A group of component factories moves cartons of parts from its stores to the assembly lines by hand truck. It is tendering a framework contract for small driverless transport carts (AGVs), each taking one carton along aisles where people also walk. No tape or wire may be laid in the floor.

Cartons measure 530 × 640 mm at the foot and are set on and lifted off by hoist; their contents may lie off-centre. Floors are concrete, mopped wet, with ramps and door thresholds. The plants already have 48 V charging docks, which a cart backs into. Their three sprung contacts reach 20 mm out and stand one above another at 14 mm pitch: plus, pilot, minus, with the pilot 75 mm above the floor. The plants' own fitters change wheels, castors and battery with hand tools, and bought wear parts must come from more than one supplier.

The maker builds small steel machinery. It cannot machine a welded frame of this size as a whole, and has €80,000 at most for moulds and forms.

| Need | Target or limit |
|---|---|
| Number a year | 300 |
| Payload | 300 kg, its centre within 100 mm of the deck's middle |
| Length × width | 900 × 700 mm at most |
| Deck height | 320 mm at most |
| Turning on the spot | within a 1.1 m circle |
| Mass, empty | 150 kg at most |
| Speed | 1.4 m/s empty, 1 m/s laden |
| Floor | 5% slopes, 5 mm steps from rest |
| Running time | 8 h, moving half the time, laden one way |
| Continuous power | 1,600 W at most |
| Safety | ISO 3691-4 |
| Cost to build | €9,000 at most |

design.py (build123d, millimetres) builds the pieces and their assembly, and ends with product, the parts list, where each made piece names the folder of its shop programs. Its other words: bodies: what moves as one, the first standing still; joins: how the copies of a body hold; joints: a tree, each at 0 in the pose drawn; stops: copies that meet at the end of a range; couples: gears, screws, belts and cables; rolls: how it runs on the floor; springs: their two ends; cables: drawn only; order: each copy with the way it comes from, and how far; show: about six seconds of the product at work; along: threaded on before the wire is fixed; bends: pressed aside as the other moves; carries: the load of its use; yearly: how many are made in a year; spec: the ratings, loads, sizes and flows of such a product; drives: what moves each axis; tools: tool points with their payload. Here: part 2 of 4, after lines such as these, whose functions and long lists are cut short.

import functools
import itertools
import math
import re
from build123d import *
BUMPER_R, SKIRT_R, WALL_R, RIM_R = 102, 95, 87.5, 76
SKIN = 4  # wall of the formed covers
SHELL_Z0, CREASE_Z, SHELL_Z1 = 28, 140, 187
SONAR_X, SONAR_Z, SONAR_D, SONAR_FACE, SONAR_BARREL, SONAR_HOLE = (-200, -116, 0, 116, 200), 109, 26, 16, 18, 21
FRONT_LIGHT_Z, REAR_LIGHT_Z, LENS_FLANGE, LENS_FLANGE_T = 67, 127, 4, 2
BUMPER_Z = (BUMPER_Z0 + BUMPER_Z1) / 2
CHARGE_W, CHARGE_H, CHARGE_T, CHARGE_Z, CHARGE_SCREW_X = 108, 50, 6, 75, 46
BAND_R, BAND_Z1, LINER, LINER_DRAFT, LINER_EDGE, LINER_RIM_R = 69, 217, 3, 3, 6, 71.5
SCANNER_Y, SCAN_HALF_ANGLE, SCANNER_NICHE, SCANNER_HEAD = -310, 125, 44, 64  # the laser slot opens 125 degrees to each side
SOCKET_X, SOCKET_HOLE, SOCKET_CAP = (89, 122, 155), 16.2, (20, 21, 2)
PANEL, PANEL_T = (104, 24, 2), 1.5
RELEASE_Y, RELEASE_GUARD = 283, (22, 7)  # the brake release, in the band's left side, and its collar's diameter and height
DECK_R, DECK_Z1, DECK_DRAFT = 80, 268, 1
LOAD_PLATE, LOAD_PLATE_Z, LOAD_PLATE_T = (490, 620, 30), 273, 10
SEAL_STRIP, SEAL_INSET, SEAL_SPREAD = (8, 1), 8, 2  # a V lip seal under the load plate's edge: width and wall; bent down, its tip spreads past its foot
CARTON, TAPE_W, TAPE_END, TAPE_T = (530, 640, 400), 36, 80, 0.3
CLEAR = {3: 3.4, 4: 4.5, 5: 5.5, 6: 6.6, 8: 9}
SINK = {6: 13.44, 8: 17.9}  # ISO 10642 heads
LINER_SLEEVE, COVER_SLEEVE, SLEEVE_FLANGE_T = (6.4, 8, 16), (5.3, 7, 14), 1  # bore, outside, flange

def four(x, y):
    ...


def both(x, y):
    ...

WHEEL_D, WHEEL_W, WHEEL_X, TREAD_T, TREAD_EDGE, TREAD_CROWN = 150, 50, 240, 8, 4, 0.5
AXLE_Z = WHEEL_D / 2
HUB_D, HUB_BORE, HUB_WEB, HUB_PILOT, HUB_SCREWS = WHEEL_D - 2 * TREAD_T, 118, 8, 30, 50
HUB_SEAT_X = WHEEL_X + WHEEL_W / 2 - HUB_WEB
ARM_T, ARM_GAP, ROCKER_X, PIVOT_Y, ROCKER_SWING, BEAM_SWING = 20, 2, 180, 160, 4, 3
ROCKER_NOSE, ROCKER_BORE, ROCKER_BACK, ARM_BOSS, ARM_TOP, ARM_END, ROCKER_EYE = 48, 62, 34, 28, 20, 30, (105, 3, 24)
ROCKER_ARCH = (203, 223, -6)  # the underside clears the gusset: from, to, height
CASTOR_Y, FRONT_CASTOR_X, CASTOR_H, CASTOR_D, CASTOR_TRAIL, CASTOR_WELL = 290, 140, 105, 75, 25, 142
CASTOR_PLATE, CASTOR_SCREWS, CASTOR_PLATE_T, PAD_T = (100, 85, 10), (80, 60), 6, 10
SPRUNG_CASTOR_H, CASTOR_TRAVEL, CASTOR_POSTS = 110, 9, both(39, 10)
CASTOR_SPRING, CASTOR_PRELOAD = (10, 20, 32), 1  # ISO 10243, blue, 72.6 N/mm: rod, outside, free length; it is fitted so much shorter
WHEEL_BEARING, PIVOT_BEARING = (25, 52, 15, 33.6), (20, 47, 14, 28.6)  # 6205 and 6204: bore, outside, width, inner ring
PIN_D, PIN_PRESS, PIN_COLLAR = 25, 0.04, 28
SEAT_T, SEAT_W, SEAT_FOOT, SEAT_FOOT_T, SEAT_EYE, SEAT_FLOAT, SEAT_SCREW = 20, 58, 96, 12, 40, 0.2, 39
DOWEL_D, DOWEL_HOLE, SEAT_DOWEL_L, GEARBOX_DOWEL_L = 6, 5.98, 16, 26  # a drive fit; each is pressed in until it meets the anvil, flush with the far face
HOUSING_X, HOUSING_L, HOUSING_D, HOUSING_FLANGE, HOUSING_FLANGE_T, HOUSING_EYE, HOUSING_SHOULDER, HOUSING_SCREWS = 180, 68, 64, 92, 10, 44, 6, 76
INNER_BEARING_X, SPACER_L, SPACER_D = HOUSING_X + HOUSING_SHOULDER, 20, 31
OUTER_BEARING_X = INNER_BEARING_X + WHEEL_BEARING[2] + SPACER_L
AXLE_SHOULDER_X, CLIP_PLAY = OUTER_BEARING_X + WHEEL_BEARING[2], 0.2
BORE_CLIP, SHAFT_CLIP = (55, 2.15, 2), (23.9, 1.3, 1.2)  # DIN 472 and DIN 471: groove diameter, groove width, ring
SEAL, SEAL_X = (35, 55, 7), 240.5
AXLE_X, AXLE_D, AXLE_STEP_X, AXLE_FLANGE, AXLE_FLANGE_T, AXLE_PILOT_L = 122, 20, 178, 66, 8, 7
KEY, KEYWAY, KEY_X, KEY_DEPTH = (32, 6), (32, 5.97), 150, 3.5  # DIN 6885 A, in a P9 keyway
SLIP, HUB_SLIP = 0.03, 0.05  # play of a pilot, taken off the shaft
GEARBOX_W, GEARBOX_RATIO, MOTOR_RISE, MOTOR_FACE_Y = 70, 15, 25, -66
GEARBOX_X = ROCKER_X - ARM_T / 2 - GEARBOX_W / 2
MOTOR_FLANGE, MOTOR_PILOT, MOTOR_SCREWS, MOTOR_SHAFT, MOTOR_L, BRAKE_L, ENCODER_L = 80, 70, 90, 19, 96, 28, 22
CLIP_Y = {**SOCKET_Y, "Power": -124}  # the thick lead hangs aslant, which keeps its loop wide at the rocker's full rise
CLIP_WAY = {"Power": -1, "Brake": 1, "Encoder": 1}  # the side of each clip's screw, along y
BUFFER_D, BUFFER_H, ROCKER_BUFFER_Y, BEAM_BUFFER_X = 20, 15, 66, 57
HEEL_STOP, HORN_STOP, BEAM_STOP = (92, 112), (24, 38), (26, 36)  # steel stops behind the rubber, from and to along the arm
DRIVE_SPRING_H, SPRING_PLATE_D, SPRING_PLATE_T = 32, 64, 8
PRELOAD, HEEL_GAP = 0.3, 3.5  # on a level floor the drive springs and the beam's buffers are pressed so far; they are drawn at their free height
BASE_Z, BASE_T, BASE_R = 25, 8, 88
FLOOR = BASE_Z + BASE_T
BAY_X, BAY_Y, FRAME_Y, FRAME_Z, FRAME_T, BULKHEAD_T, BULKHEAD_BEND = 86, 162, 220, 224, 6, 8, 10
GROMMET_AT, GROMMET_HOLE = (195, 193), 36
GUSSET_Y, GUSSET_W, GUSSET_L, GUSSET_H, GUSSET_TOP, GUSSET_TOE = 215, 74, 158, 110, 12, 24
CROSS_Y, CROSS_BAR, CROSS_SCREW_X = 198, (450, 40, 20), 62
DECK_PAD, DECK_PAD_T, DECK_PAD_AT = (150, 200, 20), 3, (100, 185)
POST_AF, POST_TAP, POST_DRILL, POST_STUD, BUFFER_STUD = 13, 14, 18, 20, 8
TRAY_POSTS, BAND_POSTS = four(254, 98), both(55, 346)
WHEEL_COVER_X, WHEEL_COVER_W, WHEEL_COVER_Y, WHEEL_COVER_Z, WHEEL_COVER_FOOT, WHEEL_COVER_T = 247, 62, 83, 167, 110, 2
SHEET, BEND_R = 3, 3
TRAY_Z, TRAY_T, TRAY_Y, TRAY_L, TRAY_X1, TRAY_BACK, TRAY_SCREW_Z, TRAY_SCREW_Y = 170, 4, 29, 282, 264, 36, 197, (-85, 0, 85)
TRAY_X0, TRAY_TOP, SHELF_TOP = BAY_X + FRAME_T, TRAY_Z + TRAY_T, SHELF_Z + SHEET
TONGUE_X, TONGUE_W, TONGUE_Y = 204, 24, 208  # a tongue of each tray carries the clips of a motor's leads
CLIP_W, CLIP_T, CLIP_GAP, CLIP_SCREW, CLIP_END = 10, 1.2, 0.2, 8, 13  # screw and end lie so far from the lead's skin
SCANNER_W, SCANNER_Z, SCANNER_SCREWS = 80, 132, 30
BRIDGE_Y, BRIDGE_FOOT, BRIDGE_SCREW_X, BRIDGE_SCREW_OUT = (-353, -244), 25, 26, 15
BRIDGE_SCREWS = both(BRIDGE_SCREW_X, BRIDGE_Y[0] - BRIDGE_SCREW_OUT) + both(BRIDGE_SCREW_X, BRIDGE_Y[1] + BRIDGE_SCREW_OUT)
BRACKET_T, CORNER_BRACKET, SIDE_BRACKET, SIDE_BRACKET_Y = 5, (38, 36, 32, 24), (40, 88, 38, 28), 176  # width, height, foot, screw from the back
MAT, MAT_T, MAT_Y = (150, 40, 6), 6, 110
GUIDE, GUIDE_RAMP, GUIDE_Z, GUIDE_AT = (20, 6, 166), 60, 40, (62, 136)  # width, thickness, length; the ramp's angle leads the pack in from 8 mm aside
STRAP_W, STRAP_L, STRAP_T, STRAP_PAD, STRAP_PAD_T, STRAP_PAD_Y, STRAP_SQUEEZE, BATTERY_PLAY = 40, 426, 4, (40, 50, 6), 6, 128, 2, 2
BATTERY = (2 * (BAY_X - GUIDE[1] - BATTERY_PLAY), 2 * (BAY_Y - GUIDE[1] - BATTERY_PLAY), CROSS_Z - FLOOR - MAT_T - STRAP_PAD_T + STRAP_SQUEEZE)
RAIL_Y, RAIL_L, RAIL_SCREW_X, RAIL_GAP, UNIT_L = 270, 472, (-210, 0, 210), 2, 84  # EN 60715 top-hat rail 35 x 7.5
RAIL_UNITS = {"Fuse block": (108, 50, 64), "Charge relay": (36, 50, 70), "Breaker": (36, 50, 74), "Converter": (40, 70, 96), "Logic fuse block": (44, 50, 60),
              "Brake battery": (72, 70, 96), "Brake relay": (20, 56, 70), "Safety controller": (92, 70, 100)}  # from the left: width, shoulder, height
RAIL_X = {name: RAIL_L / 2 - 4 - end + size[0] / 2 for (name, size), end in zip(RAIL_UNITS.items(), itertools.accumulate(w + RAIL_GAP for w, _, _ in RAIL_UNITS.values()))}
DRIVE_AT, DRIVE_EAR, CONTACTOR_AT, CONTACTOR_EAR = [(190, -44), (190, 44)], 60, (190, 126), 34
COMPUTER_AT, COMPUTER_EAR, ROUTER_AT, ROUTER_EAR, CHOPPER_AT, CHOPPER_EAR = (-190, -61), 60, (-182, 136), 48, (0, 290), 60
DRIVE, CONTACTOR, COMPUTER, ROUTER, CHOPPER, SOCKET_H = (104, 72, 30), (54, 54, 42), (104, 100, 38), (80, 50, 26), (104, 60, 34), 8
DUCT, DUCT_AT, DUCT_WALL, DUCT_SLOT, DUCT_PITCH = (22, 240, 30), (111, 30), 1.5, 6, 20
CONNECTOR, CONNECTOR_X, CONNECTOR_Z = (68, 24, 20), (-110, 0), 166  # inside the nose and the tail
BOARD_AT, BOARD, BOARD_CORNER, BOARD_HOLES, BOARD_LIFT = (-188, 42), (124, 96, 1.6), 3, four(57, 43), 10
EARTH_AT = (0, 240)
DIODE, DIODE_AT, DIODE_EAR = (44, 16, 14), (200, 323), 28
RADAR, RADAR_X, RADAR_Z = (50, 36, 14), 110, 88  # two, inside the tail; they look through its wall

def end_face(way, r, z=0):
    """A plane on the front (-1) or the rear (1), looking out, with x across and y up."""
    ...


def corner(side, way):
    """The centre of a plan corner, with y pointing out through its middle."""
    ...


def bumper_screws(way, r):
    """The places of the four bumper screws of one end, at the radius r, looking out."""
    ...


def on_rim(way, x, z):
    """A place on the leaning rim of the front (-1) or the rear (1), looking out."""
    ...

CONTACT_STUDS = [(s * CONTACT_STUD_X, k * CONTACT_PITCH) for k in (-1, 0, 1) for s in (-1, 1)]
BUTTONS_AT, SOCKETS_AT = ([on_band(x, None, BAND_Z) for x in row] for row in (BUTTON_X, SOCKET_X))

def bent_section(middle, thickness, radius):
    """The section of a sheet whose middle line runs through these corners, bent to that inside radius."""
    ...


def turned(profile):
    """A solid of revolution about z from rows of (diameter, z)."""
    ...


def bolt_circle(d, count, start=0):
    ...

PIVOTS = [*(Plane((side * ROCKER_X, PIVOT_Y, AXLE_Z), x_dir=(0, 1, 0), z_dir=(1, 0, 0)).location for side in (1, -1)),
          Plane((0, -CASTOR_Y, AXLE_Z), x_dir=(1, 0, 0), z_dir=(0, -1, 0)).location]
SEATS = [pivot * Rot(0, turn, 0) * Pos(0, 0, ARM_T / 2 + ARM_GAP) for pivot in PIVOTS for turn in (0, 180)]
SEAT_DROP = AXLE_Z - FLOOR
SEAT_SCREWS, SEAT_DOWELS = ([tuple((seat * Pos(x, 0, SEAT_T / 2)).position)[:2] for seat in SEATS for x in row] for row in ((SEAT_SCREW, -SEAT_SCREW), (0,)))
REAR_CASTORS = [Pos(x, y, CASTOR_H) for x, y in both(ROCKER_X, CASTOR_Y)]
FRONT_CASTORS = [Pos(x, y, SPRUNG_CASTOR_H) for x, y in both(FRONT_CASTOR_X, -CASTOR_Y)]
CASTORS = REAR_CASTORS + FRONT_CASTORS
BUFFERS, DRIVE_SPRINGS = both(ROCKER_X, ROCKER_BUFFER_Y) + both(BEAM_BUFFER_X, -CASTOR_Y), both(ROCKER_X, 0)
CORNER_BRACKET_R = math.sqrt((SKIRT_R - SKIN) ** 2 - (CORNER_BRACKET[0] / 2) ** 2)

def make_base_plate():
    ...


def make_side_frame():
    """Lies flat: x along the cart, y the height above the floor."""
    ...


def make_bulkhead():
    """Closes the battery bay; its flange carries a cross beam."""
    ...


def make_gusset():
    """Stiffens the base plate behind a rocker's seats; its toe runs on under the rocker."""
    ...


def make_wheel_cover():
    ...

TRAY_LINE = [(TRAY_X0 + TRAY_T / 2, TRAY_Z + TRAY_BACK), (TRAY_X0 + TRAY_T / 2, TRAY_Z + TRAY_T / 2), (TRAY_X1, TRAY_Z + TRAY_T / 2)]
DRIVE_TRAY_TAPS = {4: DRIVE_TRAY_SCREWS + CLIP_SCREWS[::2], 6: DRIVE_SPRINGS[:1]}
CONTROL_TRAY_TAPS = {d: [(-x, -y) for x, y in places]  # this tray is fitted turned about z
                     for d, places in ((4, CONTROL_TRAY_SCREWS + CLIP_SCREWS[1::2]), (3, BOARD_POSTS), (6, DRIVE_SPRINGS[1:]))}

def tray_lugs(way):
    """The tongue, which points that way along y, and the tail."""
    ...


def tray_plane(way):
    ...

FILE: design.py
def tray(taps, way):
    with BuildPart() as part:
        extrude(tray_plane(way) * bent_section(TRAY_LINE, TRAY_T, TRAY_T), TRAY_L / 2, both=True)
        extrude(tray_lugs(way), TRAY_T)
        with Locations(*[Pos(TRAY_X0, y, TRAY_SCREW_Z) * Rot(0, 90, 0) for y in TRAY_SCREW_Y]):
            Cylinder(CLEAR[6] / 2, 3 * TRAY_T, mode=Mode.SUBTRACT)
        for d, places in (*taps.items(), (CLEAR[6], TRAY_POSTS[::2])):
            with Locations(*[(x, y, TRAY_Z) for x, y in places]):
                Cylinder(d / 2, 3 * TRAY_T, mode=Mode.SUBTRACT)
    return part.part


def make_drive_tray():
    return tray(DRIVE_TRAY_TAPS, -1)


def make_control_tray():
    return tray(CONTROL_TRAY_TAPS, 1)


BRIDGE_LINE = [(y + way * out, z) for y, way in zip(BRIDGE_Y, (-1, 1))
               for out, z in ((BRIDGE_FOOT, FLOOR + SHEET / 2), (-SHEET / 2, FLOOR + SHEET / 2), (-SHEET / 2, SCANNER_Z - SHEET / 2))[::-way]]
SCANNER_HOLES = [(x, SCANNER_Y + y) for x, y in four(SCANNER_SCREWS, SCANNER_SCREWS - 6)]


def make_scanner_bridge():
    """Straddles the front beam's pivot, so the scan stays level with the frame."""
    with BuildPart() as bridge:
        extrude(Plane.YZ * bent_section(BRIDGE_LINE, SHEET, BEND_R), SCANNER_W / 2, both=True)
        for d, z, places in ((CLEAR[6], FLOOR, BRIDGE_SCREWS), (CLEAR[5], SCANNER_Z, SCANNER_HOLES)):
            with Locations(*[(x, y, z) for x, y in places]):
                Cylinder(d / 2, 3 * SHEET, mode=Mode.SUBTRACT)
    return bridge.part


def bracket_line(height, foot):
    return [(-foot, BRACKET_T / 2), (-BRACKET_T / 2, BRACKET_T / 2), (-BRACKET_T / 2, height)]


def bracket(width, height, foot, screw_at, hole_z=None):
    """Its foot is tapped for a screw from below, so that its shell comes off with all else in place."""
    with BuildPart() as part:
        extrude(Plane.YZ * bent_section(bracket_line(height, foot), BRACKET_T, BRACKET_T), width / 2, both=True)
        with Locations((0, -screw_at, BRACKET_T)):
            Hole(6 / 2)
        if hole_z:
            with Locations(Pos(0, 0, hole_z) * Rot(-90, 0, 0)):
                Hole(CLEAR[5] / 2)
    return part.part


def make_corner_bracket():
    """Takes a knock from the bumper to the base plate, and holds the end shell."""
    return bracket(*CORNER_BRACKET, BUMPER_Z - FLOOR)


def make_side_bracket():
    return bracket(*SIDE_BRACKET)


def make_battery_strap():
    with BuildPart() as strap:
        with BuildSketch():
            RectangleRounded(STRAP_W, STRAP_L, 6)
            with Locations((0, CROSS_Y), (0, -CROSS_Y)):
                Circle(CLEAR[6] / 2, mode=Mode.SUBTRACT)
        extrude(amount=STRAP_T)
    return strap.part


def make_strap_pad():
    with BuildPart() as pad:
        with BuildSketch():
            RectangleRounded(*STRAP_PAD)
        extrude(amount=STRAP_PAD_T)
    return pad.part


def make_battery_mat():
    with BuildPart() as mat:
        with BuildSketch():
            RectangleRounded(*MAT)
        extrude(amount=MAT_T)
    return mat.part


GUIDE_RISE = GUIDE[1] * math.tan(math.radians(GUIDE_RAMP))


def make_battery_guide():
    """Its back lies on y = 0; the top slopes down into the bay."""
    width, thickness, length = GUIDE
    with BuildPart() as guide:
        with BuildSketch(Plane.YZ):
            Polygon((0, 0), (0, length), (-thickness, length - GUIDE_RISE), (-thickness, 0), align=None)
        extrude(amount=width / 2, both=True)
    return guide.part


# ---- Running gear
def stop_face(ends, height, swing, about=0):
    """The ends of a flat on an arm, which lies square on a plate at that height once the arm has swung so far about its pivot. It keeps the rubber beside it from being crushed."""
    return [tuple(Vector(x - about, height - AXLE_Z).rotate(Axis.Z, -swing) + Vector(about, 0))[:2] for x in ends]


def spring_face(x, half, height):
    """The ends of a level flat on an arm, so high above the floor, for a spring or a buffer."""
    return [(x + dx, height - AXLE_Z) for dx in (-half, half)]


SPRING_PLATE_Z, DRIVE_SPRING_STUD = TRAY_Z - SPRING_PLATE_T, SPRING_PLATE_T + TRAY_T
ROCKER_HOLES, GEARBOX_DOWEL = bolt_circle(HOUSING_SCREWS, 6), (0, HOUSING_SCREWS / 2)
GEARBOX_HOLES, HEAD_HOLE = ROCKER_HOLES[::3], 10.5  # two screws hold the gearbox by itself, and their heads clock the housing
HOUSING_HOLES = [hole for hole in ROCKER_HOLES if hole not in GEARBOX_HOLES]


def arm_end(x, pad, height):
    """The outline round a castor of that height at x: its pad, of that length, butts against a step."""
    step, seat = x - pad / 2, height + PAD_T - AXLE_Z
    return [(step - 12, seat - PAD_T), (step, seat - PAD_T), (step, seat), (x + ARM_END, seat), (x + ARM_END, seat + ARM_TOP), (step - 6, seat + ARM_TOP)]


def make_rocker():
    """Lies flat about the wheel's axis: x to the rear, y up."""
    with BuildPart() as rocker:
        with BuildSketch() as side:
            heel = spring_face(ROCKER_BUFFER_Y, 16, FLOOR + BUFFER_H + HEEL_GAP) + stop_face(HEEL_STOP, FLOOR, ROCKER_SWING, PIVOT_Y)
            horn = spring_face(DRIVE_SPRINGS[0][1], 16, SPRING_PLATE_Z - DRIVE_SPRING_H + PRELOAD) + stop_face(HORN_STOP, SPRING_PLATE_Z, -ROCKER_SWING, PIVOT_Y)
            arch = [(x, ROCKER_ARCH[2]) for x in ROCKER_ARCH[:2]]
            Polygon((0, heel[0][1]), *heel, (PIVOT_Y - ARM_BOSS, -ARM_BOSS), (PIVOT_Y + ARM_BOSS, -ARM_BOSS), *arch, *arm_end(CASTOR_Y, CASTOR_PLATE[1], CASTOR_H),
                    (PIVOT_Y + ARM_BOSS, ROCKER_BACK), (ROCKER_BUFFER_Y, ROCKER_BACK), *horn[::-1], (5 - ROCKER_NOSE, ROCKER_NOSE / 3), align=None)
            Circle(ROCKER_NOSE)
            fillet([side.vertices().sort_by_distance((ROCKER_BUFFER_Y, ROCKER_BACK))[0], *side.vertices().filter_by_position(Axis.X, PIVOT_Y - ARM_BOSS, ROCKER_ARCH[1])], 15)
            Circle(ROCKER_BORE / 2, mode=Mode.SUBTRACT)
            with Locations(*ROCKER_HOLES):
                Circle(CLEAR[6] / 2, mode=Mode.SUBTRACT)
            with Locations(GEARBOX_DOWEL):
                Circle(DOWEL_HOLE / 2, mode=Mode.SUBTRACT)
            with Locations((PIVOT_Y, 0)):
                Circle(PIN_D / 2, mode=Mode.SUBTRACT)
            with Locations(ROCKER_EYE[:2]):
                Circle(ROCKER_EYE[2] / 2, mode=Mode.SUBTRACT)
        extrude(amount=ARM_T / 2, both=True)
        chamfer([e for e in rocker.edges().filter_by(GeomType.CIRCLE) if e.radius in (PIN_D / 2, ROCKER_BORE / 2)], 0.3)
    return rocker.part


def make_castor_beam():
    """Lies flat about its pivot: x across the cart, y up."""
    with BuildPart() as beam:
        with BuildSketch():
            heel = stop_face(BEAM_STOP, FLOOR, -BEAM_SWING) + spring_face(BEAM_BUFFER_X, 12, FLOOR + BUFFER_H - PRELOAD)
            Polygon((0, heel[0][1]), *heel, *arm_end(FRONT_CASTOR_X, CASTOR_PLATE[0], SPRUNG_CASTOR_H), (SCANNER_W / 2 + 4, ARM_BOSS), (0, ARM_BOSS), align=None)
            mirror(about=Plane.YZ)
            Circle(PIN_D / 2, mode=Mode.SUBTRACT)
        extrude(amount=ARM_T / 2, both=True)
        chamfer(beam.edges().filter_by(GeomType.CIRCLE), 0.3)
    return beam.part


CASTOR_HOLES = four(CASTOR_SCREWS[0] / 2, CASTOR_SCREWS[1] / 2)


def make_castor_pad():
    with BuildPart() as pad:
        with BuildSketch():
            RectangleRounded(*CASTOR_PLATE)
            with Locations(*CASTOR_HOLES):
                Circle(8 / 2, mode=Mode.SUBTRACT)
        extrude(amount=PAD_T)
    return pad.part


def make_spring_plate():
    """Spreads a drive spring's force over the tray: 115 MPa there when the laden cart crosses a ridge on its drive wheels alone."""
    with BuildPart() as plate:
        with BuildSketch():
            Circle(SPRING_PLATE_D / 2)
            Circle(CLEAR[6] / 2, mode=Mode.SUBTRACT)
        extrude(amount=SPRING_PLATE_T)
    return plate.part


def pin_profile():
    """Rows of (diameter, z): a journal, the press seat, the collar that it is pressed up to, a journal."""
    j, seat, half, shoulder = PIVOT_BEARING[0] + 0.01, PIN_D + PIN_PRESS, ARM_T / 2, ARM_T / 2 + ARM_GAP
    end = shoulder + PIVOT_BEARING[2]
    return [(j - 2, -end), (j, 1 - end), (j, -shoulder), (seat - 1, -shoulder), (seat, 1.5 - shoulder), (seat, half), (PIN_COLLAR, half), (PIN_COLLAR, shoulder),
            (j, shoulder), (j, end - 1), (j - 2, end)]


def make_pivot_pin():
    rows = pin_profile()
    return turned([(0, rows[0][1]), *rows, (0, rows[-1][1])])


SEAT_DEPTH, DOWEL_DEPTH, DOWEL_PLAY = PIVOT_BEARING[2] + SEAT_FLOAT, 9, 0.1


def make_bearing_seat():
    """About its bore, open toward the arm at z = 0. It slides on along a slot over its dowel, so the bearing sets its place, whatever the plate's thickness."""
    with BuildPart() as seat:
        with BuildSketch() as side:
            with Locations((0, -SEAT_DROP)):
                Rectangle(SEAT_FOOT, SEAT_FOOT_T, align=(Align.CENTER, Align.MIN))
                Rectangle(SEAT_W, SEAT_DROP + SEAT_W / 2, align=(Align.CENTER, Align.MIN))
            fillet(side.vertices().group_by(Axis.Y)[-1], 8)
            Circle(SEAT_EYE / 2, mode=Mode.SUBTRACT)
            with Locations((0, -SEAT_DROP)):
                Rectangle(DOWEL_D + DOWEL_PLAY, 2 * DOWEL_DEPTH, mode=Mode.SUBTRACT)
        extrude(amount=SEAT_T)
        Cylinder(PIVOT_BEARING[1] / 2, SEAT_DEPTH, align=(Align.CENTER, Align.CENTER, Align.MIN), mode=Mode.SUBTRACT)
        chamfer([e for e in seat.edges().group_by(Axis.Z)[0].filter_by(GeomType.CIRCLE) if e.is_closed], 0.5)
        with Locations(*[Pos(x, -SEAT_DROP, SEAT_T / 2) * Rot(90, 0, 0) for x in (SEAT_SCREW, -SEAT_SCREW)]):
            Hole(CLEAR[8] / 2, SEAT_FOOT_T)
    return seat.part


HOUSING_SEAT = ROCKER_X + ARM_T / 2 - HOUSING_X
BORE_CLIP_Z = AXLE_SHOULDER_X + CLIP_PLAY - HOUSING_X


def housing_outside():
    pilot, flange = ROCKER_BORE - SLIP, HOUSING_SEAT + HOUSING_FLANGE_T
    return [(pilot - 2, 0), (pilot, 1), (pilot, HOUSING_SEAT), (HOUSING_FLANGE - 1, HOUSING_SEAT), (HOUSING_FLANGE, HOUSING_SEAT + 0.5), (HOUSING_FLANGE, flange - 0.5),
            (HOUSING_FLANGE - 1, flange), (HOUSING_D, flange), (HOUSING_D, HOUSING_L - 0.5), (HOUSING_D - 1, HOUSING_L)]


def housing_mouth():
    """Rows of (diameter, z): the seal's seat, its shoulder, and the lead-in for the bearings."""
    seat, shoulder, bore = SEAL[1], SEAL_X - HOUSING_X, WHEEL_BEARING[1]
    return [(seat + 1, HOUSING_L), (seat, HOUSING_L - 1), (seat, shoulder), (bore + 0.6, shoulder), (bore, shoulder - 0.5)]


def make_bearing_housing():
    bore, (groove, width, _) = WHEEL_BEARING[1], BORE_CLIP
    with BuildPart() as housing:
        add(turned([*housing_outside(), *housing_mouth(), (bore, BORE_CLIP_Z + width), (groove, BORE_CLIP_Z + width), (groove, BORE_CLIP_Z),
                    (bore, BORE_CLIP_Z), (bore, HOUSING_SHOULDER), (HOUSING_EYE, HOUSING_SHOULDER), (HOUSING_EYE, 0)]))
        for d, holes in ((CLEAR[6], HOUSING_HOLES), (HEAD_HOLE, GEARBOX_HOLES)):
            with Locations(*[(x, y, HOUSING_SEAT) for x, y in holes]):
                Hole(d / 2)
    return housing.part


AXLE_L, AXLE_SEAT = HUB_SEAT_X + AXLE_PILOT_L - AXLE_X, HUB_SEAT_X - AXLE_X
SHAFT_CLIP_Z = INNER_BEARING_X - CLIP_PLAY - SHAFT_CLIP[1] - AXLE_X
WHEEL_HOLES = bolt_circle(HUB_SCREWS, 6, 30)


def axle_profile():
    """Rows of (diameter, z) from the keyed end: gearbox seat, bearing seats, seal land, flange, the wheel's pilot."""
    end, seat, pilot = AXLE_D - SLIP, WHEEL_BEARING[0] + 0.01, HUB_PILOT - HUB_SLIP
    step, shoulder, back = AXLE_STEP_X - AXLE_X, AXLE_SHOULDER_X - AXLE_X, AXLE_SEAT - AXLE_FLANGE_T
    return [(end - 2, 0), (end, 1), (end, step - 2), (seat - 1, step), (seat, step + 1.5), (seat, shoulder), (SEAL[0] - 3, shoulder), (SEAL[0], shoulder + 4), (SEAL[0], back),
            (AXLE_FLANGE - 1, back), (AXLE_FLANGE, back + 0.5), (AXLE_FLANGE, AXLE_SEAT - 0.5), (AXLE_FLANGE - 1, AXLE_SEAT), (pilot, AXLE_SEAT), (pilot, AXLE_L - 1), (pilot - 2, AXLE_L)]


def make_axle():
    with BuildPart() as axle:
        add(turned([(0, 0), *axle_profile(), (0, AXLE_L)]))
        add(ring(SHAFT_CLIP[0], SPACER_D, SHAFT_CLIP_Z, SHAFT_CLIP_Z + SHAFT_CLIP[1]), mode=Mode.SUBTRACT)
        with BuildSketch(Plane((0, AXLE_D / 2, KEY_X - AXLE_X), x_dir=(0, 0, 1), z_dir=(0, 1, 0))):
            SlotOverall(*KEYWAY)
        extrude(amount=-KEY_DEPTH, mode=Mode.SUBTRACT)
        with Locations(*[(x, y, AXLE_SEAT) for x, y in WHEEL_HOLES]):
            Hole(8 / 2)
    return axle.part


def ring(bore, outside, z0, z1):
    return turned([(bore, z0), (outside, z0), (outside, z1), (bore, z1)])


SPACER_BORE = WHEEL_BEARING[0] + 0.2


def make_bearing_spacer():
    return ring(SPACER_BORE, SPACER_D, 0, SPACER_L)


def make_wheel_hub():
    """Dished, so that the outer bearing lies inside the wheel; open at z = 0."""
    web = WHEEL_W - HUB_WEB
    with BuildPart() as hub:
        add(turned([(HUB_BORE + 2, 0), (HUB_D, 0), (HUB_D, WHEEL_W), (HUB_PILOT, WHEEL_W), (HUB_PILOT, web + 0.5), (HUB_PILOT + 1, web), (HUB_BORE, web), (HUB_BORE, 1)]))
        with Locations(*[(x, y, WHEEL_W) for x, y in WHEEL_HOLES]):
            Hole(CLEAR[8] / 2)
    return hub.part


def make_wheel_tread():
    with BuildPart() as tread:
        edge = WHEEL_D - 2 * TREAD_CROWN
        add(turned([(HUB_D, 0), (edge, 0), (WHEEL_D, WHEEL_W / 2), (edge, WHEEL_W), (HUB_D, WHEEL_W)]))
        fillet(tread.edges().filter_by(GeomType.CIRCLE).group_by(SortBy.RADIUS)[-2], TREAD_EDGE)
    return tread.part


def make_control_board():
    with BuildPart() as board:
        with BuildSketch():
            RectangleRounded(*BOARD[:2], BOARD_CORNER)
            with Locations(*BOARD_HOLES):
                Circle(3.2 / 2, mode=Mode.SUBTRACT)
        extrude(amount=BOARD[2])
    return board.part


# ---- Bought parts
UP = (Align.CENTER, Align.CENTER, Align.MIN)


@functools.cache
def screw(kind, d, length):
    """The head bears on z = 0 and the shank points down; a countersunk head lies flush with z = 0."""
    tip = [(0, -length), (d - 1, -length), (d, 0.5 - length)]
    if kind == "ISO4762":
        head, key, top = {3: 5.5, 4: 7, 5: 8.5, 6: 10, 8: 13}[d], {3: 2.5, 4: 3, 5: 4, 6: 5, 8: 6}[d], d
        rows = [(d, 0), (head, 0), (head, 0.9 * top), (0.9 * head, top)]
    elif kind == "ISO7380":
        head, key, top = {3: 5.7, 4: 7.6, 5: 9.5, 6: 10.5}[d], {3: 2, 4: 2.5, 5: 3, 6: 4}[d], 0.55 * d
        rows = [(d, 0), (head, 0), (head, 0.15 * top), (0.9 * head, 0.42 * top), (0.72 * head, 0.75 * top), (0.48 * head, top)]
    else:
        head, key, top = SINK[d], {6: 4, 8: 5}[d], 0
        rows = [(d, (d - head) / 2), (head, 0)]
    with BuildPart() as part:
        add(turned([*tip, *rows, (0, top)]))
        with BuildSketch(Plane.XY.offset(top)):
            RegularPolygon(key / 2, 6, major_radius=False)
        extrude(amount=-0.4 * d, mode=Mode.SUBTRACT)
    return part.part


@functools.cache
def nut(d, flats, height):
    with BuildPart() as part:
        with BuildSketch():
            RegularPolygon(flats / 2, 6, major_radius=False)
            Circle(d / 2, mode=Mode.SUBTRACT)
        extrude(amount=height)
    return part.part


@functools.cache
def standoff(d, flats, length, stud, depth):
    with BuildPart() as part:
        with BuildSketch():
            RegularPolygon(flats / 2, 6, major_radius=False)
        extrude(amount=length)
        with Locations((0, 0, -stud)):
            Cylinder(d / 2, stud, align=UP)
        with Locations((0, 0, length)):
            Hole(d / 2, depth)
    return part.part


def make_lock_nut():
    with BuildPart() as part:
        add(nut(4, 7, 3.2))
        add(turned([(4, 3.2), (6.6, 3.2), (6.6, 4.5), (5.6, 5), (4, 5)]))
    return part.part


LUG_T, LUG_L, LUG_BARREL = 1, 21.8, 5.6


def make_ring_terminal():
    """About its stud; the lead leaves along +x."""
    with BuildPart() as lug:
        with BuildSketch():
            Circle(9.5 / 2)
            Rectangle(9, 4.8, align=(Align.MIN, Align.CENTER))
            Circle(4.3 / 2, mode=Mode.SUBTRACT)
        extrude(amount=LUG_T)
        with Locations(Pos(0, 0, LUG_BARREL / 2) * Rot(0, 90, 0)):
            add(ring(3.6, 6.7, 8.3, LUG_L))
    return lug.part


def p_clip(d):
    """Closed round a lead of that diameter, which runs along y; the screw is at +x."""
    r, bend = (d + CLIP_T) / 2, 1 + CLIP_T / 2
    axis, upper, end = d / 2 + CLIP_T, 1.5 * CLIP_T + CLIP_GAP, d / 2 + CLIP_END
    fall = math.asin((axis - upper - bend) / (r + bend))
    knee, angle = (r + bend) * math.cos(fall), math.degrees(fall)
    with BuildPart() as band:
        with BuildLine(Plane.XZ) as path:
            Line((end, CLIP_T / 2), (0, CLIP_T / 2))
            CenterArc((0, axis), r, -90, -270 - angle)
            CenterArc((knee, upper + bend), bend, 180 - angle, 90 + angle)
            Line((knee, upper), (end, upper))
        with BuildSketch(Plane((end, 0, CLIP_T / 2), x_dir=(0, 1, 0), z_dir=(-1, 0, 0))):
            Rectangle(CLIP_W, CLIP_T)
        sweep(path=path.line)
        with Locations((d / 2 + CLIP_SCREW, 0)):
            Cylinder(4.4 / 2, 10, mode=Mode.SUBTRACT)
        fillet(band.edges().filter_by(Axis.Z).group_by(Axis.X)[-1], 4)
    return band.part


def dowel(length):
    return turned([(0, 0), (DOWEL_D - 1.2, 0), (DOWEL_D, 0.6), (DOWEL_D, length - 0.6), (DOWEL_D - 1.2, length), (0, length)])


def make_post_stud():
    return turned([(0, -POST_STUD), (4.8, -POST_STUD), (6, 0.6 - POST_STUD), (6, 0), (0, 0)])


def make_stud():
    return turned([(0, 0), (4, 0), (4, 19.5), (3.1, 20), (0, 20)])


def inner_ring(size):
    return ring(size[0], size[3], 0, size[2])


def outer_ring(size):
    _, outside, width, inner = size
    return turned([(inner + 0.1, 0.3), (outside - 7, 0.3), (outside - 7, 0), (outside, 0), (outside, width), (outside - 7, width), (outside - 7, width - 0.3), (inner + 0.1, width - 0.3)])


def circlip(groove, thickness, width, lug, gap):
    """Sprung into its groove; a negative width and lug lie inside the groove, as in a bore."""
    r = groove / 2
    with BuildPart() as clip:
        with BuildSketch():
            Circle(max(r, r + lug))
            Circle(min(r, r + lug), mode=Mode.SUBTRACT)
            Rectangle(gap + 10, 2 * r, align=(Align.CENTER, Align.MAX), mode=Mode.INTERSECT)
            add(Circle(max(r, r + width), mode=Mode.PRIVATE) - Circle(min(r, r + width), mode=Mode.PRIVATE))
            Rectangle(gap, 2 * r, align=(Align.CENTER, Align.MAX), mode=Mode.SUBTRACT)
            with Locations(*both(gap / 2 + 2.5, -math.sqrt((r + lug / 2) ** 2 - (gap / 2 + 2.5) ** 2))):
                Circle(1, mode=Mode.SUBTRACT)
        extrude(amount=thickness)
    return clip.part


def make_shaft_seal():
    """The air side lies on z = 0."""
    d, outside, w = SEAL
    return turned([(outside - 1, 0), (outside, 0.7), (outside, w), (outside - 4, w), (outside - 4, 2), (d + 4, 2), (d + 5, w - 0.5), (d + 3, w - 0.5), (d, 5), (d + 2.5, 2), (d, 0.7), (d, 0)])


def make_key():
    with BuildPart() as key:
        with BuildSketch():
            SlotOverall(*KEY)
        extrude(amount=KEY[1])
    return key.part


def buffer(height, stud):
    return turned([(0, -stud), (6, -stud), (6, 0), (BUFFER_D, 0), (BUFFER_D, height - 1), (BUFFER_D - 2, height), (0, height)])


def make_grommet():
    d, bore = GROMMET_HOLE, GROMMET_HOLE - 5
    return turned([(bore, -2), (d + 4, -2), (d + 4, 0), (d, 0), (d, FRAME_T), (d + 4, FRAME_T), (d + 4, FRAME_T + 2), (bore, FRAME_T + 2)])


MOTOR_HOLES = bolt_circle(MOTOR_SCREWS, 4, 45)
MOTOR_FLANGE_T, SHAFT_L, PLUG_H = 10, 35, 12


def motor_section(z0, z1, room):
    """A length of the servo's case, with its corners fluted for the screws and a socket on +x."""
    with BuildPart() as case:
        with BuildSketch(Plane.XY.offset(z0)):
            Rectangle(MOTOR_FLANGE - 2, MOTOR_FLANGE - 2)
            with Locations(*bolt_circle(MOTOR_SCREWS + 12, 4, 45)):
                RectangleRounded(23, 23, 6, mode=Mode.SUBTRACT)
            Circle(room / 2, mode=Mode.SUBTRACT)
        extrude(amount=z1 - z0)
        with Locations((MOTOR_FLANGE / 2 - 1, 0, z0 + 11)):
            Box(PLUG_H, 20, 16, align=(Align.MIN, Align.CENTER, Align.CENTER))
    return case.part


def make_motor_stator():
    """The shaft points along +z from the flange's face."""
    with BuildPart() as stator:
        add(motor_section(-MOTOR_L, -MOTOR_FLANGE_T, 44))
        with BuildSketch():
            RectangleRounded(MOTOR_FLANGE, MOTOR_FLANGE, 5)
            with Locations(*MOTOR_HOLES):
                Circle(CLEAR[6] / 2, mode=Mode.SUBTRACT)
        extrude(amount=-MOTOR_FLANGE_T)
        Cylinder((MOTOR_PILOT - SLIP) / 2, 3, align=UP)
        Hole((MOTOR_SHAFT + 1.1) / 2)
    return stator.part


def make_motor_rotor():
    with BuildPart() as rotor:
        tail = -MOTOR_L - BRAKE_L - 12
        add(turned([(0, tail), (12, tail), (12, 4 - MOTOR_L), (43, 4 - MOTOR_L), (43, -14), (24, -14), (24, -10.1), (MOTOR_SHAFT + 1, -10.1), (MOTOR_SHAFT + 1, 3),
                    (MOTOR_SHAFT, 3), (MOTOR_SHAFT, SHAFT_L - 1), (MOTOR_SHAFT - 2, SHAFT_L), (0, SHAFT_L)]))
        with BuildSketch(Plane((0, 6, 19), x_dir=(0, 0, 1), z_dir=(0, 1, 0))):
            SlotOverall(25, 6)
        extrude(amount=6)
    return rotor.part

def make_motor_brake():
    return motor_section(-MOTOR_L - BRAKE_L, -MOTOR_L, 12.1)


def make_motor_encoder():
    with BuildPart() as encoder:
        back = -MOTOR_L - BRAKE_L - ENCODER_L
        add(motor_section(back, -MOTOR_L - BRAKE_L, 13))
        with Locations((0, 0, back)):
            Cylinder(10, 4, align=UP)
    return encoder.part


# The gearbox lies like the rocker; its input is where the motor's face is, with z along the shaft.
GEARBOX_INPUT = Plane((MOTOR_FACE_Y, MOTOR_RISE, 0), x_dir=(0, 0, -1), z_dir=(1, 0, 0)).location
ADAPTER_T, SPIGOT_L = 14, 4


def make_gearbox_case():
    r = HOUSING_FLANGE / 2
    with BuildPart() as case:
        with BuildSketch() as side:
            Polygon((MOTOR_FACE_Y + ADAPTER_T, -r), (r, -r), (r, r), (0, MOTOR_RISE + 32), (MOTOR_FACE_Y + ADAPTER_T, MOTOR_RISE + 32), align=None)
            fillet(side.vertices().group_by(Axis.Y)[0], r - 2)
            fillet(side.vertices().group_by(Axis.X)[-1].sort_by(Axis.Y)[-1], 20)
        extrude(amount=GEARBOX_W / 2, both=True)
        Cylinder((ROCKER_BORE - SLIP) / 2, GEARBOX_W + 2 * SPIGOT_L)
        chamfer(case.edges().group_by(Axis.Z)[0] + case.edges().group_by(Axis.Z)[-1], 1)
        with BuildSketch(Plane(GEARBOX_INPUT)):
            RectangleRounded(MOTOR_FLANGE, MOTOR_FLANGE, 5)
        extrude(amount=ADAPTER_T)
        Cylinder(32.1 / 2, GEARBOX_W + 2 * SPIGOT_L, mode=Mode.SUBTRACT)
        Cylinder(32, 44.2, mode=Mode.SUBTRACT)
        with Locations(GEARBOX_INPUT):
            add(turned([(0, 0), (MOTOR_PILOT, 0), (MOTOR_PILOT, 4), (30.1, 4), (30.1, SHAFT_L + 2.05), (23, SHAFT_L + 2.05), (23, 56), (0, 56)]), mode=Mode.SUBTRACT)
            with Locations(*MOTOR_HOLES):
                Cylinder(6 / 2, ADAPTER_T - 1, align=UP, mode=Mode.SUBTRACT)
        with Locations(*[(x, y, way * GEARBOX_W / 2) for x, y in ROCKER_HOLES for way in (1, -1)]):
            Cylinder(6 / 2, 2 * 12, mode=Mode.SUBTRACT)
        with Locations(*[(*GEARBOX_DOWEL, way * GEARBOX_W / 2) for way in (1, -1)]):
            Cylinder((DOWEL_D + DOWEL_PLAY) / 2, 2 * 8, mode=Mode.SUBTRACT)
    return case.part


def make_gearbox_input():
    with BuildPart() as pinion:
        add(turned([(MOTOR_SHAFT, 4.5), (30, 4.5), (30, SHAFT_L + 2), (22, SHAFT_L + 2), (21, 54), (0, 54), (0, SHAFT_L + 0.5), (MOTOR_SHAFT, SHAFT_L + 0.5)]))
        Box(6, 12.3, SHAFT_L, align=(Align.CENTER, Align.MIN, Align.MIN), mode=Mode.SUBTRACT)
    return pinion.part


def make_gearbox_output():
    half = GEARBOX_W / 2
    with BuildPart() as crown:
        add(turned([(AXLE_D, 1 - half), (AXLE_D + 2, -half), (32, -half), (32, 11.5), (62, 11.5), (62, 22), (32, 22), (32, half), (AXLE_D + 2, half), (AXLE_D, half - 1)]))
        Box(KEY[1], AXLE_D / 2 + 2.8, GEARBOX_W, align=(Align.CENTER, Align.MIN, Align.CENTER), mode=Mode.SUBTRACT)
    return crown.part


CASTOR_DROP, CASTOR_W = CASTOR_H - CASTOR_D / 2, 44
YOKE_Z, BUSH_D, BUSH_L = -25, 22, 22
BUSH_TOP = YOKE_Z - CASTOR_SPRING[2] + CASTOR_PRELOAD


def make_castor_plate():
    """Its top lies on z = 0; the ball race hangs under it."""
    with BuildPart() as plate:
        with BuildSketch():
            RectangleRounded(*CASTOR_PLATE)
            with Locations(*CASTOR_HOLES):
                Circle(CLEAR[8] / 2, mode=Mode.SUBTRACT)
        extrude(amount=-CASTOR_PLATE_T)
        add(ring(0, 66, -17, -CASTOR_PLATE_T))
        add(turned([(0, -17), (24.1, -17), (24.1, -8), (37, -8), (37, -2), (0, -2)]), mode=Mode.SUBTRACT)
    return plate.part


def swivel_head():
    return turned([(0, YOKE_Z), (64, YOKE_Z), (64, -17.05), (24, -17.05), (24, -7.95), (36, -7.95), (36, -3), (0, -3)])


def make_castor_fork():
    """Trails toward +y."""
    with BuildPart() as fork:
        add(swivel_head())
        with BuildSketch(Plane.YZ.offset(CASTOR_W / 2 + 0.5), Plane.YZ.offset(-CASTOR_W / 2 - 5.5)):
            Polygon((-16, -19), (CASTOR_TRAIL - 13, -CASTOR_DROP - 5), (CASTOR_TRAIL + 14, -CASTOR_DROP), (22, -19), align=None)
            with Locations((CASTOR_TRAIL, -CASTOR_DROP)):
                Circle(14.5)
        extrude(amount=5)
        with Locations(Pos(0, CASTOR_TRAIL, -CASTOR_DROP) * Rot(0, 90, 0)):
            Cylinder(12 / 2, CASTOR_W + 20)
    return fork.part


def make_sprung_castor_yoke():
    """Swivels in the plate; the collars of its two posts hold the fork against the springs."""
    rod, collar = CASTOR_SPRING[0], BUSH_TOP - BUSH_L
    with BuildPart() as yoke:
        add(swivel_head())
        with BuildSketch(Plane.XY.offset(YOKE_Z)):
            with Locations((0, CASTOR_POSTS[0][1])):
                SlotCenterToCenter(2 * CASTOR_POSTS[0][0], BUSH_D)
        extrude(amount=7)
        with Locations(*CASTOR_POSTS):
            add(turned([(0, collar - 4), (rod + 6, collar - 4), (rod + 6, collar), (rod, collar), (rod, YOKE_Z), (0, YOKE_Z)]))
    return yoke.part


def make_sprung_castor_fork():
    """Slides up the posts until its cheeks meet the yoke."""
    axle, top, y = CASTOR_D / 2 - SPRUNG_CASTOR_H, YOKE_Z - CASTOR_TRAVEL, CASTOR_POSTS[0][1]
    with BuildPart() as fork:
        with BuildSketch(Plane.YZ.offset(CASTOR_W / 2 + 0.5)):
            Polygon((y - 8, top), (y - BUSH_D / 2, BUSH_TOP - BUSH_L), (CASTOR_TRAIL, axle - 12), (CASTOR_TRAIL + 14, axle), (y + 8, top), align=None)
            with Locations((CASTOR_TRAIL, axle)):
                Circle(14.5)
        extrude(amount=5)
        with BuildSketch(Plane.XY.offset(BUSH_TOP)):
            with Locations(CASTOR_POSTS[0]):
                Circle(BUSH_D / 2)
                Rectangle(14, 16, align=(Align.MAX, Align.CENTER))
                Circle((CASTOR_SPRING[0] + 0.1) / 2, mode=Mode.SUBTRACT)
        extrude(amount=-BUSH_L)
        mirror(about=Plane.YZ)
        with Locations(Pos(0, CASTOR_TRAIL, axle) * Rot(0, 90, 0)):
            Cylinder(12 / 2, CASTOR_W + 14)
    return fork.part


def make_castor_wheel():
    """Twin treads on one hub, about z."""
    half = [(12.1, CASTOR_W / 2), (30, CASTOR_W / 2), (34, CASTOR_W / 2 - 2), (56, CASTOR_W / 2 - 2), (58, CASTOR_W / 2), (CASTOR_D - 5, CASTOR_W / 2),
            (CASTOR_D, CASTOR_W / 2 - 2.5), (CASTOR_D, 3), (CASTOR_D - 2, 2), (30, 2)]
    return turned([*half, *[(d, -z) for d, z in half[::-1]]])


def make_battery():
    with BuildPart() as pack:
        with BuildSketch():
            RectangleRounded(*BATTERY[:2], 8)
        extrude(amount=BATTERY[2])
        with Locations((0, 0, BATTERY[2])):
            with Locations((50, 110)):
                Box(36, 50, 18, align=UP)  # keyed power socket
            with Locations((-52, 120)):
                Box(16, 24, 12, align=UP)  # data socket
            with Locations(*both(54, -20)):  # grips
                Box(22, 110, 2 * 20, mode=Mode.SUBTRACT)
                Box(22, 16, 8, align=(Align.CENTER, Align.CENTER, Align.MAX))
    return pack.part


def boxed(size, ear, ear_w, sockets, fins=0):
    """A cased unit on a foot with two M4 holes; sockets are (x, y, width, depth) on its top."""
    with BuildPart() as unit:
        with BuildSketch():
            RectangleRounded(2 * ear + 14, ear_w, 4)
            with Locations(*both(ear, 0)):
                Circle(CLEAR[4] / 2, mode=Mode.SUBTRACT)
        extrude(amount=3)
        with BuildSketch():
            RectangleRounded(*size[:2], 3)
        extrude(amount=size[2])
        if fins:
            with Locations((0, 0, size[2])):
                with GridLocations(7, 1, fins, 1):
                    Box(4, size[1], 2 * 5, mode=Mode.SUBTRACT)
        for x, y, w, l in sockets:
            with Locations((x, y, size[2])):
                Box(w, l, SOCKET_H, align=UP)
    return unit.part


def make_servo_drive():
    """Motor and supply at the inboard end; encoder, CAN and safety at the other."""
    return boxed(DRIVE, DRIVE_EAR, 72, [(-42, -12, 16, 28), (-42, 20, 14, 24), (40, -24, 14, 14), (40, -2, 14, 20), (40, 22, 14, 18)], 8)


def make_contactor():
    with BuildPart() as contactor:
        add(boxed(CONTACTOR, CONTACTOR_EAR, 24, [(-8, 16, 32, 14), (-8, -16, 32, 14), (18, 0, 10, 20)]))
        with Locations(*[(0, way * CONTACTOR[1] / 2, 20) for way in (1, -1)]):
            Box(28, 20, 14)  # precharge resistors
    return contactor.part


def make_brake_chopper():
    return boxed(CHOPPER, CHOPPER_EAR, 60, [(42, 0, 14, 30)], 8)


def make_charge_diode():
    return boxed(DIODE, DIODE_EAR, DIODE[1], [(x, 0, 12, 12) for x in (-14, 14)])


def make_radar():
    """Its window lies on z = 0."""
    with BuildPart() as radar:
        with BuildSketch():
            RectangleRounded(*RADAR[:2], 4)
        extrude(amount=RADAR[2])
    return radar.part


def make_computer():
    return boxed(COMPUTER, COMPUTER_EAR, 56, [(side * 40, y, 15, 16) for side in (1, -1) for y in (-32, 0, 32)], 8)


def make_router():
    return boxed(ROUTER, ROUTER_EAR, 50, [(x, 0, 16, 15) for x in (-24, 0, 24)])


def make_rail():
    with BuildPart() as rail:
        with BuildSketch(Plane.YZ):
            Polygon((0, 0), (13.5, 0), (13.5, 6.5), (17.5, 6.5), (17.5, 7.5), (12.5, 7.5), (12.5, 1), (0, 1), align=None)
            mirror(about=Plane.YZ)
        extrude(amount=RAIL_L / 2, both=True)
        with Locations(*[(x, 0) for x in RAIL_SCREW_X]):
            Hole(CLEAR[5] / 2)
    return rail.part


def rail_unit(name):
    """Clips over the rail's lips; the leads enter at its two ends and on its shoulders."""
    width, shoulder, height = RAIL_UNITS[name]
    with BuildPart() as unit:
        with BuildSketch(Plane.YZ):
            Polygon((0, 7.5), (17.5, 7.5), (17.5, 6.5), (16.8, 6.5), (17.5, 4), (UNIT_L / 2, 4), (UNIT_L / 2, shoulder), (23, shoulder), (23, height), (0, height), align=None)
            mirror(about=Plane.YZ)
        extrude(amount=width / 2, both=True)
        with Locations((0, 0, height)):
            Box(width - 8, 12, 5, align=UP)
    return unit.part


def make_cable_duct():
    width, length, height = DUCT
    with BuildPart() as duct:
        Box(width, length, height, align=UP)
        with Locations((0, 0, DUCT_WALL)):
            Box(width - 2 * DUCT_WALL, length, height, align=UP, mode=Mode.SUBTRACT)
        with Locations((0, 0, height / 4)):
            with GridLocations(1, DUCT_PITCH, 1, length // DUCT_PITCH):
                Box(width, DUCT_SLOT, height, align=UP, mode=Mode.SUBTRACT)
    return duct.part


def make_connector():
    """The socket's back lies on z = 0, and the shell's own leads enter it at -y. The harness's plug is latched into its top."""
    width, height, depth = CONNECTOR
    with BuildPart() as connector:
        Box(width, height, 0.6 * depth, align=UP)
        Box(width - 4, height - 4, depth, align=UP)
        with Locations((0, height / 2, depth / 2)):
            Box(12, 5, depth / 2, align=UP)  # the latch
    return connector.part


def make_deck_seal():
    """Keeps spills from the hatches. Its lip leans outward and stands 8 high when free; it is drawn as the load plate bends it."""
    (width, t), (w, l, r) = SEAL_STRIP, LOAD_PLATE
    tip, top = width + SEAL_SPREAD, LOAD_PLATE_Z - DECK_Z1 + PRELOAD
    with BuildSketch(mode=Mode.PRIVATE) as run:
        RectangleRounded(w - 2 * SEAL_INSET, l - 2 * SEAL_INSET, r - SEAL_INSET)
    with BuildPart() as seal:
        with BuildSketch(Plane.XZ), Locations(((w - width) / 2 - SEAL_INSET, 0)):
            Polygon((0, 0), (width, 0), (width, t), (2 * t, t), (tip, top), (tip - 2 * t, top), (0, t), align=None)
        sweep(path=run.wire())
    return seal.part


def make_scanner():
    body = SHELL_Z1 - LINER - SCANNER_Z
    with BuildPart() as scanner:
        with BuildSketch():
            RectangleRounded(SCANNER_W, SCANNER_W, 8)
        extrude(amount=body)
        add(turned([(0, body), (SCANNER_HEAD, body), (SCANNER_HEAD, body + 6), (SCANNER_HEAD - 8, body + 6), (SCANNER_HEAD - 2, body + 27), (SCANNER_HEAD, body + 27), (SCANNER_HEAD, body + 31), (0, body + 31)]))
        with Locations(*[Pos(x, SCANNER_W / 2, 24) * Rot(-90, 0, 0) for x in (-18, 18)]):
            Cylinder(12 / 2, 12, align=UP)  # M12 sockets
        with Locations(*[(x, y - SCANNER_Y) for x, y in SCANNER_HOLES]):
            Cylinder(5 / 2, 10, align=UP, mode=Mode.SUBTRACT)
    return scanner.part


def make_sonar():
    d = SONAR_D
    return turned([(0, -16), (SONAR_BARREL, -16), (SONAR_BARREL, 0), (d, 0), (d, 2), (d - 3, 4), (SONAR_FACE + 1, 4), (SONAR_FACE, 3), (SONAR_FACE - 1, 3), (SONAR_FACE - 2, 3.6), (0, 3.6)])


def make_sonar_sleeve():
    return ring(SONAR_BARREL - 0.6, SONAR_HOLE + 0.4, -SKIN - 3, 0)  # squeezed between barrel and hole


def sleeve(bore, outside, flange, length):
    """Takes a screw's preload past the plastic; its flange lies on z = 0."""
    return turned([(bore, -length), (outside, -length), (outside, 0), (flange, 0), (flange, SLEEVE_FLANGE_T), (bore, SLEEVE_FLANGE_T)])


def panel_part(thread, length, head, face):
    """A threaded barrel under a bezel, whose back lies on z = 0; the face stands so far proud of the bezel."""
    return turned([(0, -length), (thread - 3, -length), (thread - 3, -12), (thread, -12), (thread, 0), (head, 0), (head, 1.2), (head - 1.5, 2), (head - 5, 2), (head - 6, 2 + face), (0, 2 + face)])


def make_release_button():
    """Its face lies deep in a collar, where only a fingertip reaches it."""
    d, height = RELEASE_GUARD
    with BuildPart() as button:
        add(panel_part(19, 22, 22, 1))
        add(ring(d - 4, d, 0, height))
    return button.part


def mushroom(head, rise):
    """A stop button on a 19 mm barrel, with room for the fingers behind its head."""
    with BuildPart() as button:
        add(turned([(0, -32), (16, -32), (16, -12), (19, -12), (19, 0), (22, 0), (22, 2), (13, 2), (13, 0.55 * rise), (head, 0.55 * rise), (head, rise), (0, rise)]))
        fillet(button.edges().group_by(Axis.Z)[-1], rise / 4)
    return button.part


def make_socket():
    with BuildPart() as socket:
        add(turned([(0, -26), (13, -26), (13, -12), (16, -12), (16, 0), (0, 0)]))
        with BuildSketch():
            RectangleRounded(*SOCKET_CAP)
        extrude(amount=3)
        chamfer(socket.edges().group_by(Axis.Z)[-1], 1)
    return socket.part


def bar(length, height, thickness):
    with BuildPart() as part:
        Box(length, height, thickness, align=UP)
    return part.part


def make_speaker():
    with BuildPart() as speaker:
        Box(100, 30, 22, align=UP)
        with BuildSketch(Plane((0, -15, 11), x_dir=(1, 0, 0), z_dir=(0, -1, 0))):
            SlotOverall(60, 16)
        extrude(amount=-3, mode=Mode.SUBTRACT)
    return speaker.part


def make_earthing_brush():
    return turned([(0, -BUFFER_STUD), (6, -BUFFER_STUD), (6, 0), (12, 0), (12, 8), (6, 8), (9, BASE_Z), (0, BASE_Z)])


def make_carton():
    with BuildPart() as carton:
        Box(*CARTON, align=UP)
        with Locations((0, 0, 5)):
            Box(*(size - 10 for size in CARTON), align=UP, mode=Mode.SUBTRACT)
    return carton.part


def make_carton_tape():
    """Along the flaps' seam at z = 0, and up both ends."""
    with BuildPart() as tape:
        with Locations((0, 0, -TAPE_T)):
            Box(TAPE_W, CARTON[1] + 2 * TAPE_T, TAPE_END, align=UP)
        Box(*CARTON, align=UP, mode=Mode.SUBTRACT)
    return tape.part


# ---- Places
SIDES = {"left": 1, "right": -1}
FLIP, HALF_TURNS = Rot(180, 0, 0), [Rot(0, 0, 0), Rot(0, 0, 180)]
GEARBOXES = [Plane((side * GEARBOX_X, 0, AXLE_Z), x_dir=(0, 1, 0), z_dir=(1, 0, 0)).location for side in SIDES.values()]
MOTORS = [box * GEARBOX_INPUT for box in GEARBOXES]
MOTOR_CASES = [motor * turn for motor, turn in zip(MOTORS, HALF_TURNS[::-1])]  # the sockets look outward
CASTOR_WHEELS = [Pos(place.position.X, place.position.Y + CASTOR_TRAIL, CASTOR_D / 2) * Rot(0, 90, 0) for place in CASTORS]
SIDE_FRAMES = [turn * Plane((BAY_X, 0, 0), x_dir=(0, 1, 0), z_dir=(1, 0, 0)).location for turn in HALF_TURNS]
BUMPERS_A, BUMPERS_B = [corner(-1, -1), corner(1, 1)], [corner(1, -1), corner(-1, 1)]
CORES = [corner(side, way) * (Pos(0, 0, 2 * BUMPER_Z) * Rot(0, 180, 0) if side != way else Pos()) for way in (-1, 1) for side in (1, -1)]
LENSES = [end_face(way, WALL_R - SKIN, z).location for way, z in ((-1, FRONT_LIGHT_Z), (1, REAR_LIGHT_Z))]
SONARS = [end_face(-1, WALL_R, SONAR_Z).location * Pos(x, 0) for x in SONAR_X]
CHARGER = end_face(1, WALL_R, CHARGE_Z).location
RADARS = [end_face(1, WALL_R - SKIN, RADAR_Z).location * Pos(x, 0) for x in (-RADAR_X, RADAR_X)]
CONNECTORS = [on_rim(way, x, CONNECTOR_Z).location * Pos(0, 0, -SKIN) * Rot(0, 180, 0) for way, x in zip((-1, 1), CONNECTOR_X)]
BUTTONS, SOCKETS = ([place * Pos(0, 0, PANEL_T) for place in row] for row in (BUTTONS_AT, SOCKETS_AT))
CARTON_Z = LOAD_PLATE_Z + LOAD_PLATE_T + DECK_PAD_T
DECK_UNDER, WASHER_T, NUT_T = DECK_Z1 - SKIN, 0.8, 2
TERMINALS, WASHER_Z = CONTACT_STUDS[1::2], -SKIN - WASHER_T  # each lead is clamped between two nuts, not through the plastic
LUGS = [CHARGER * Pos(x, y, WASHER_Z - NUT_T) * Rot(0, 180, 0) for x, y in TERMINALS]
BUMPER_SCREWS = [place for way in (-1, 1) for place in bumper_screws(way, CORNER_BRACKET_R)]


def on_axle(x):
    """Places on the left and the right axle, so far from the middle, with z pointing outward."""
    return [Plane((side * x, 0, AXLE_Z), x_dir=(0, side, 0), z_dir=(side, 0, 0)).location for side in SIDES.values()]


def at(points, z):
    return [Pos(x, y, z) for x, y in points]


def on_rail(name):
    return Pos(RAIL_X[name], RAIL_Y, SHELF_TOP)


GUIDES = [Rot(0, 0, 90 * k) * Pos(way * along, wall, GUIDE_Z) for k, (along, wall) in enumerate([*zip(GUIDE_AT, (BAY_Y, BAY_X))] * 2) for way in (1, -1)]
CLIPS = {name: [place * Rot(0, 0, 90 * CLIP_WAY[name]) for place in at(both(TONGUE_X, y), TRAY_TOP)] for name, y in CLIP_Y.items()}


def each(places, piece, *steps):
    """A copy at each place; each list of further steps multiplies them."""
    for step in steps:
        places = [place * move for place in places for move in step]
    return [place * piece for place in places]


if __name__ == "__main__":
    assembly = Compound(children=[
        Pos(0, 0, BASE_Z) * make_base_plate(),  # Base plate-1
        *each(SIDE_FRAMES, make_side_frame()),  # Side frame
        *each(HALF_TURNS, make_bulkhead()),  # Bulkhead
        *each([Plane((s * TRAY_X0, GUSSET_Y, FLOOR), x_dir=(s, 0, 0), z_dir=(0, -s, 0)).location for s in (1, -1)], make_gusset()),  # Gusset
        *each(SIDE_FRAMES, make_grommet(), at(both(*GROMMET_AT), 0)),  # Grommet
        Pos(*EARTH_AT, BASE_Z) * FLIP * make_earthing_brush(),  # Earthing brush-1
        *each(PIVOTS[:2], make_rocker(), [Pos(-PIVOT_Y, 0)]),  # Rocker
        PIVOTS[2] * make_castor_beam(),  # Castor beam-1
        *each(PIVOTS, make_pivot_pin()),  # Pivot pin
        *each(SEATS, inner_ring(PIVOT_BEARING)),  # Pivot bearing inner ring
        *each(SEATS, outer_ring(PIVOT_BEARING)),  # Pivot bearing outer ring
        *each(SEATS, make_bearing_seat()),  # Bearing seat
        *each(at(SEAT_DOWELS, BASE_Z), dowel(SEAT_DOWEL_L)),  # Seat dowel
        *each(at(SEAT_SCREWS, FLOOR + SEAT_FOOT_T), screw("ISO4762", 8, 20)),  # Seat screw, thread lock
        *each(at(BUFFERS, FLOOR), buffer(BUFFER_H, BUFFER_STUD)),  # Buffer
        *each(at(DRIVE_SPRINGS, SPRING_PLATE_Z), make_spring_plate()),  # Spring plate
        *each(at(DRIVE_SPRINGS, SPRING_PLATE_Z), buffer(DRIVE_SPRING_H, DRIVE_SPRING_STUD), [FLIP]),  # Drive spring
        *each(CASTORS, make_castor_pad()),  # Castor pad
        *each(REAR_CASTORS, make_castor_plate()),  # Castor plate
        *each(REAR_CASTORS, make_castor_fork()),  # Castor fork
        *each(CASTOR_WHEELS[:2], make_castor_wheel()),  # Castor wheel
        *each(FRONT_CASTORS, make_castor_plate()),  # Sprung castor plate
        *each(FRONT_CASTORS, make_sprung_castor_yoke()),  # Sprung castor yoke
        *each(FRONT_CASTORS, ring(CASTOR_SPRING[0] + 0.4, CASTOR_SPRING[1], 0, YOKE_Z - BUSH_TOP), at(CASTOR_POSTS, BUSH_TOP)),  # Castor spring
        *each(FRONT_CASTORS, make_sprung_castor_fork()),  # Sprung castor fork
        *each(CASTOR_WHEELS[2:], make_castor_wheel()),  # Sprung castor wheel
        *each(CASTORS, screw("ISO4762", 8, 16), at(CASTOR_HOLES, -CASTOR_PLATE_T), [FLIP]),  # Castor screw, thread lock
        *each(GEARBOXES, make_gearbox_case()),  # Gearbox case
        *each(MOTORS, make_gearbox_input()),  # Gearbox input
        *each(GEARBOXES, make_gearbox_output()),  # Gearbox output
        *each(MOTOR_CASES, make_motor_stator()),  # Motor stator
        *each(MOTORS, make_motor_rotor()),  # Motor rotor
        *each(MOTOR_CASES, make_motor_brake()),  # Motor brake
        *each(MOTOR_CASES, make_motor_encoder()),  # Motor encoder
        *each(MOTORS, screw("ISO4762", 6, 20), at(MOTOR_HOLES, -MOTOR_FLANGE_T), [FLIP]),  # Motor screw, thread lock
        *each(on_axle(ROCKER_X + ARM_T / 2), dowel(GEARBOX_DOWEL_L), [Pos(*GEARBOX_DOWEL) * FLIP]),  # Gearbox dowel
        *each(on_axle(ROCKER_X + ARM_T / 2), screw("ISO4762", 6, 30), at(GEARBOX_HOLES, 0)),  # Gearbox screw, thread lock
        *each(on_axle(HOUSING_X), make_bearing_housing()),  # Bearing housing
        *each(on_axle(HOUSING_X + HOUSING_SEAT), screw("ISO4762", 6, 40), at(HOUSING_HOLES, HOUSING_FLANGE_T)),  # Housing screw, thread lock
        *each(on_axle(0), inner_ring(WHEEL_BEARING), [Pos(0, 0, x) for x in (INNER_BEARING_X, OUTER_BEARING_X)]),  # Wheel bearing inner ring
        *each(on_axle(0), outer_ring(WHEEL_BEARING), [Pos(0, 0, x) for x in (INNER_BEARING_X, OUTER_BEARING_X)]),  # Wheel bearing outer ring
        *each(on_axle(OUTER_BEARING_X - SPACER_L), make_bearing_spacer()),  # Bearing spacer
        *each(on_axle(HOUSING_X + BORE_CLIP_Z), circlip(BORE_CLIP[0], BORE_CLIP[2], -4.7, -6.7, 7.6)),  # Bore circlip
        *each(on_axle(AXLE_X + SHAFT_CLIP_Z), circlip(SHAFT_CLIP[0], SHAFT_CLIP[2], 3, 4.4, 4.2)),  # Shaft circlip
        *each(on_axle(SEAL_X + SEAL[2]), make_shaft_seal(), [FLIP]),  # Shaft seal
        *each(on_axle(AXLE_X), make_axle()),  # Axle
        *each(on_axle(KEY_X), make_key(), [Plane((0, AXLE_D / 2 - KEY_DEPTH, 0), x_dir=(0, 0, 1), z_dir=(0, 1, 0)).location]),  # Axle key
        *each(on_axle(WHEEL_X - WHEEL_W / 2), make_wheel_hub()),  # Wheel hub
        *each(on_axle(WHEEL_X - WHEEL_W / 2), make_wheel_tread()),  # Wheel tread
        *each(on_axle(HUB_SEAT_X), screw("ISO4762", 8, 16), at(WHEEL_HOLES, HUB_WEB)),  # Wheel screw, thread lock
        *each(HALF_TURNS, make_wheel_cover(), [Pos(WHEEL_COVER_X, 0)]),  # Wheel cover
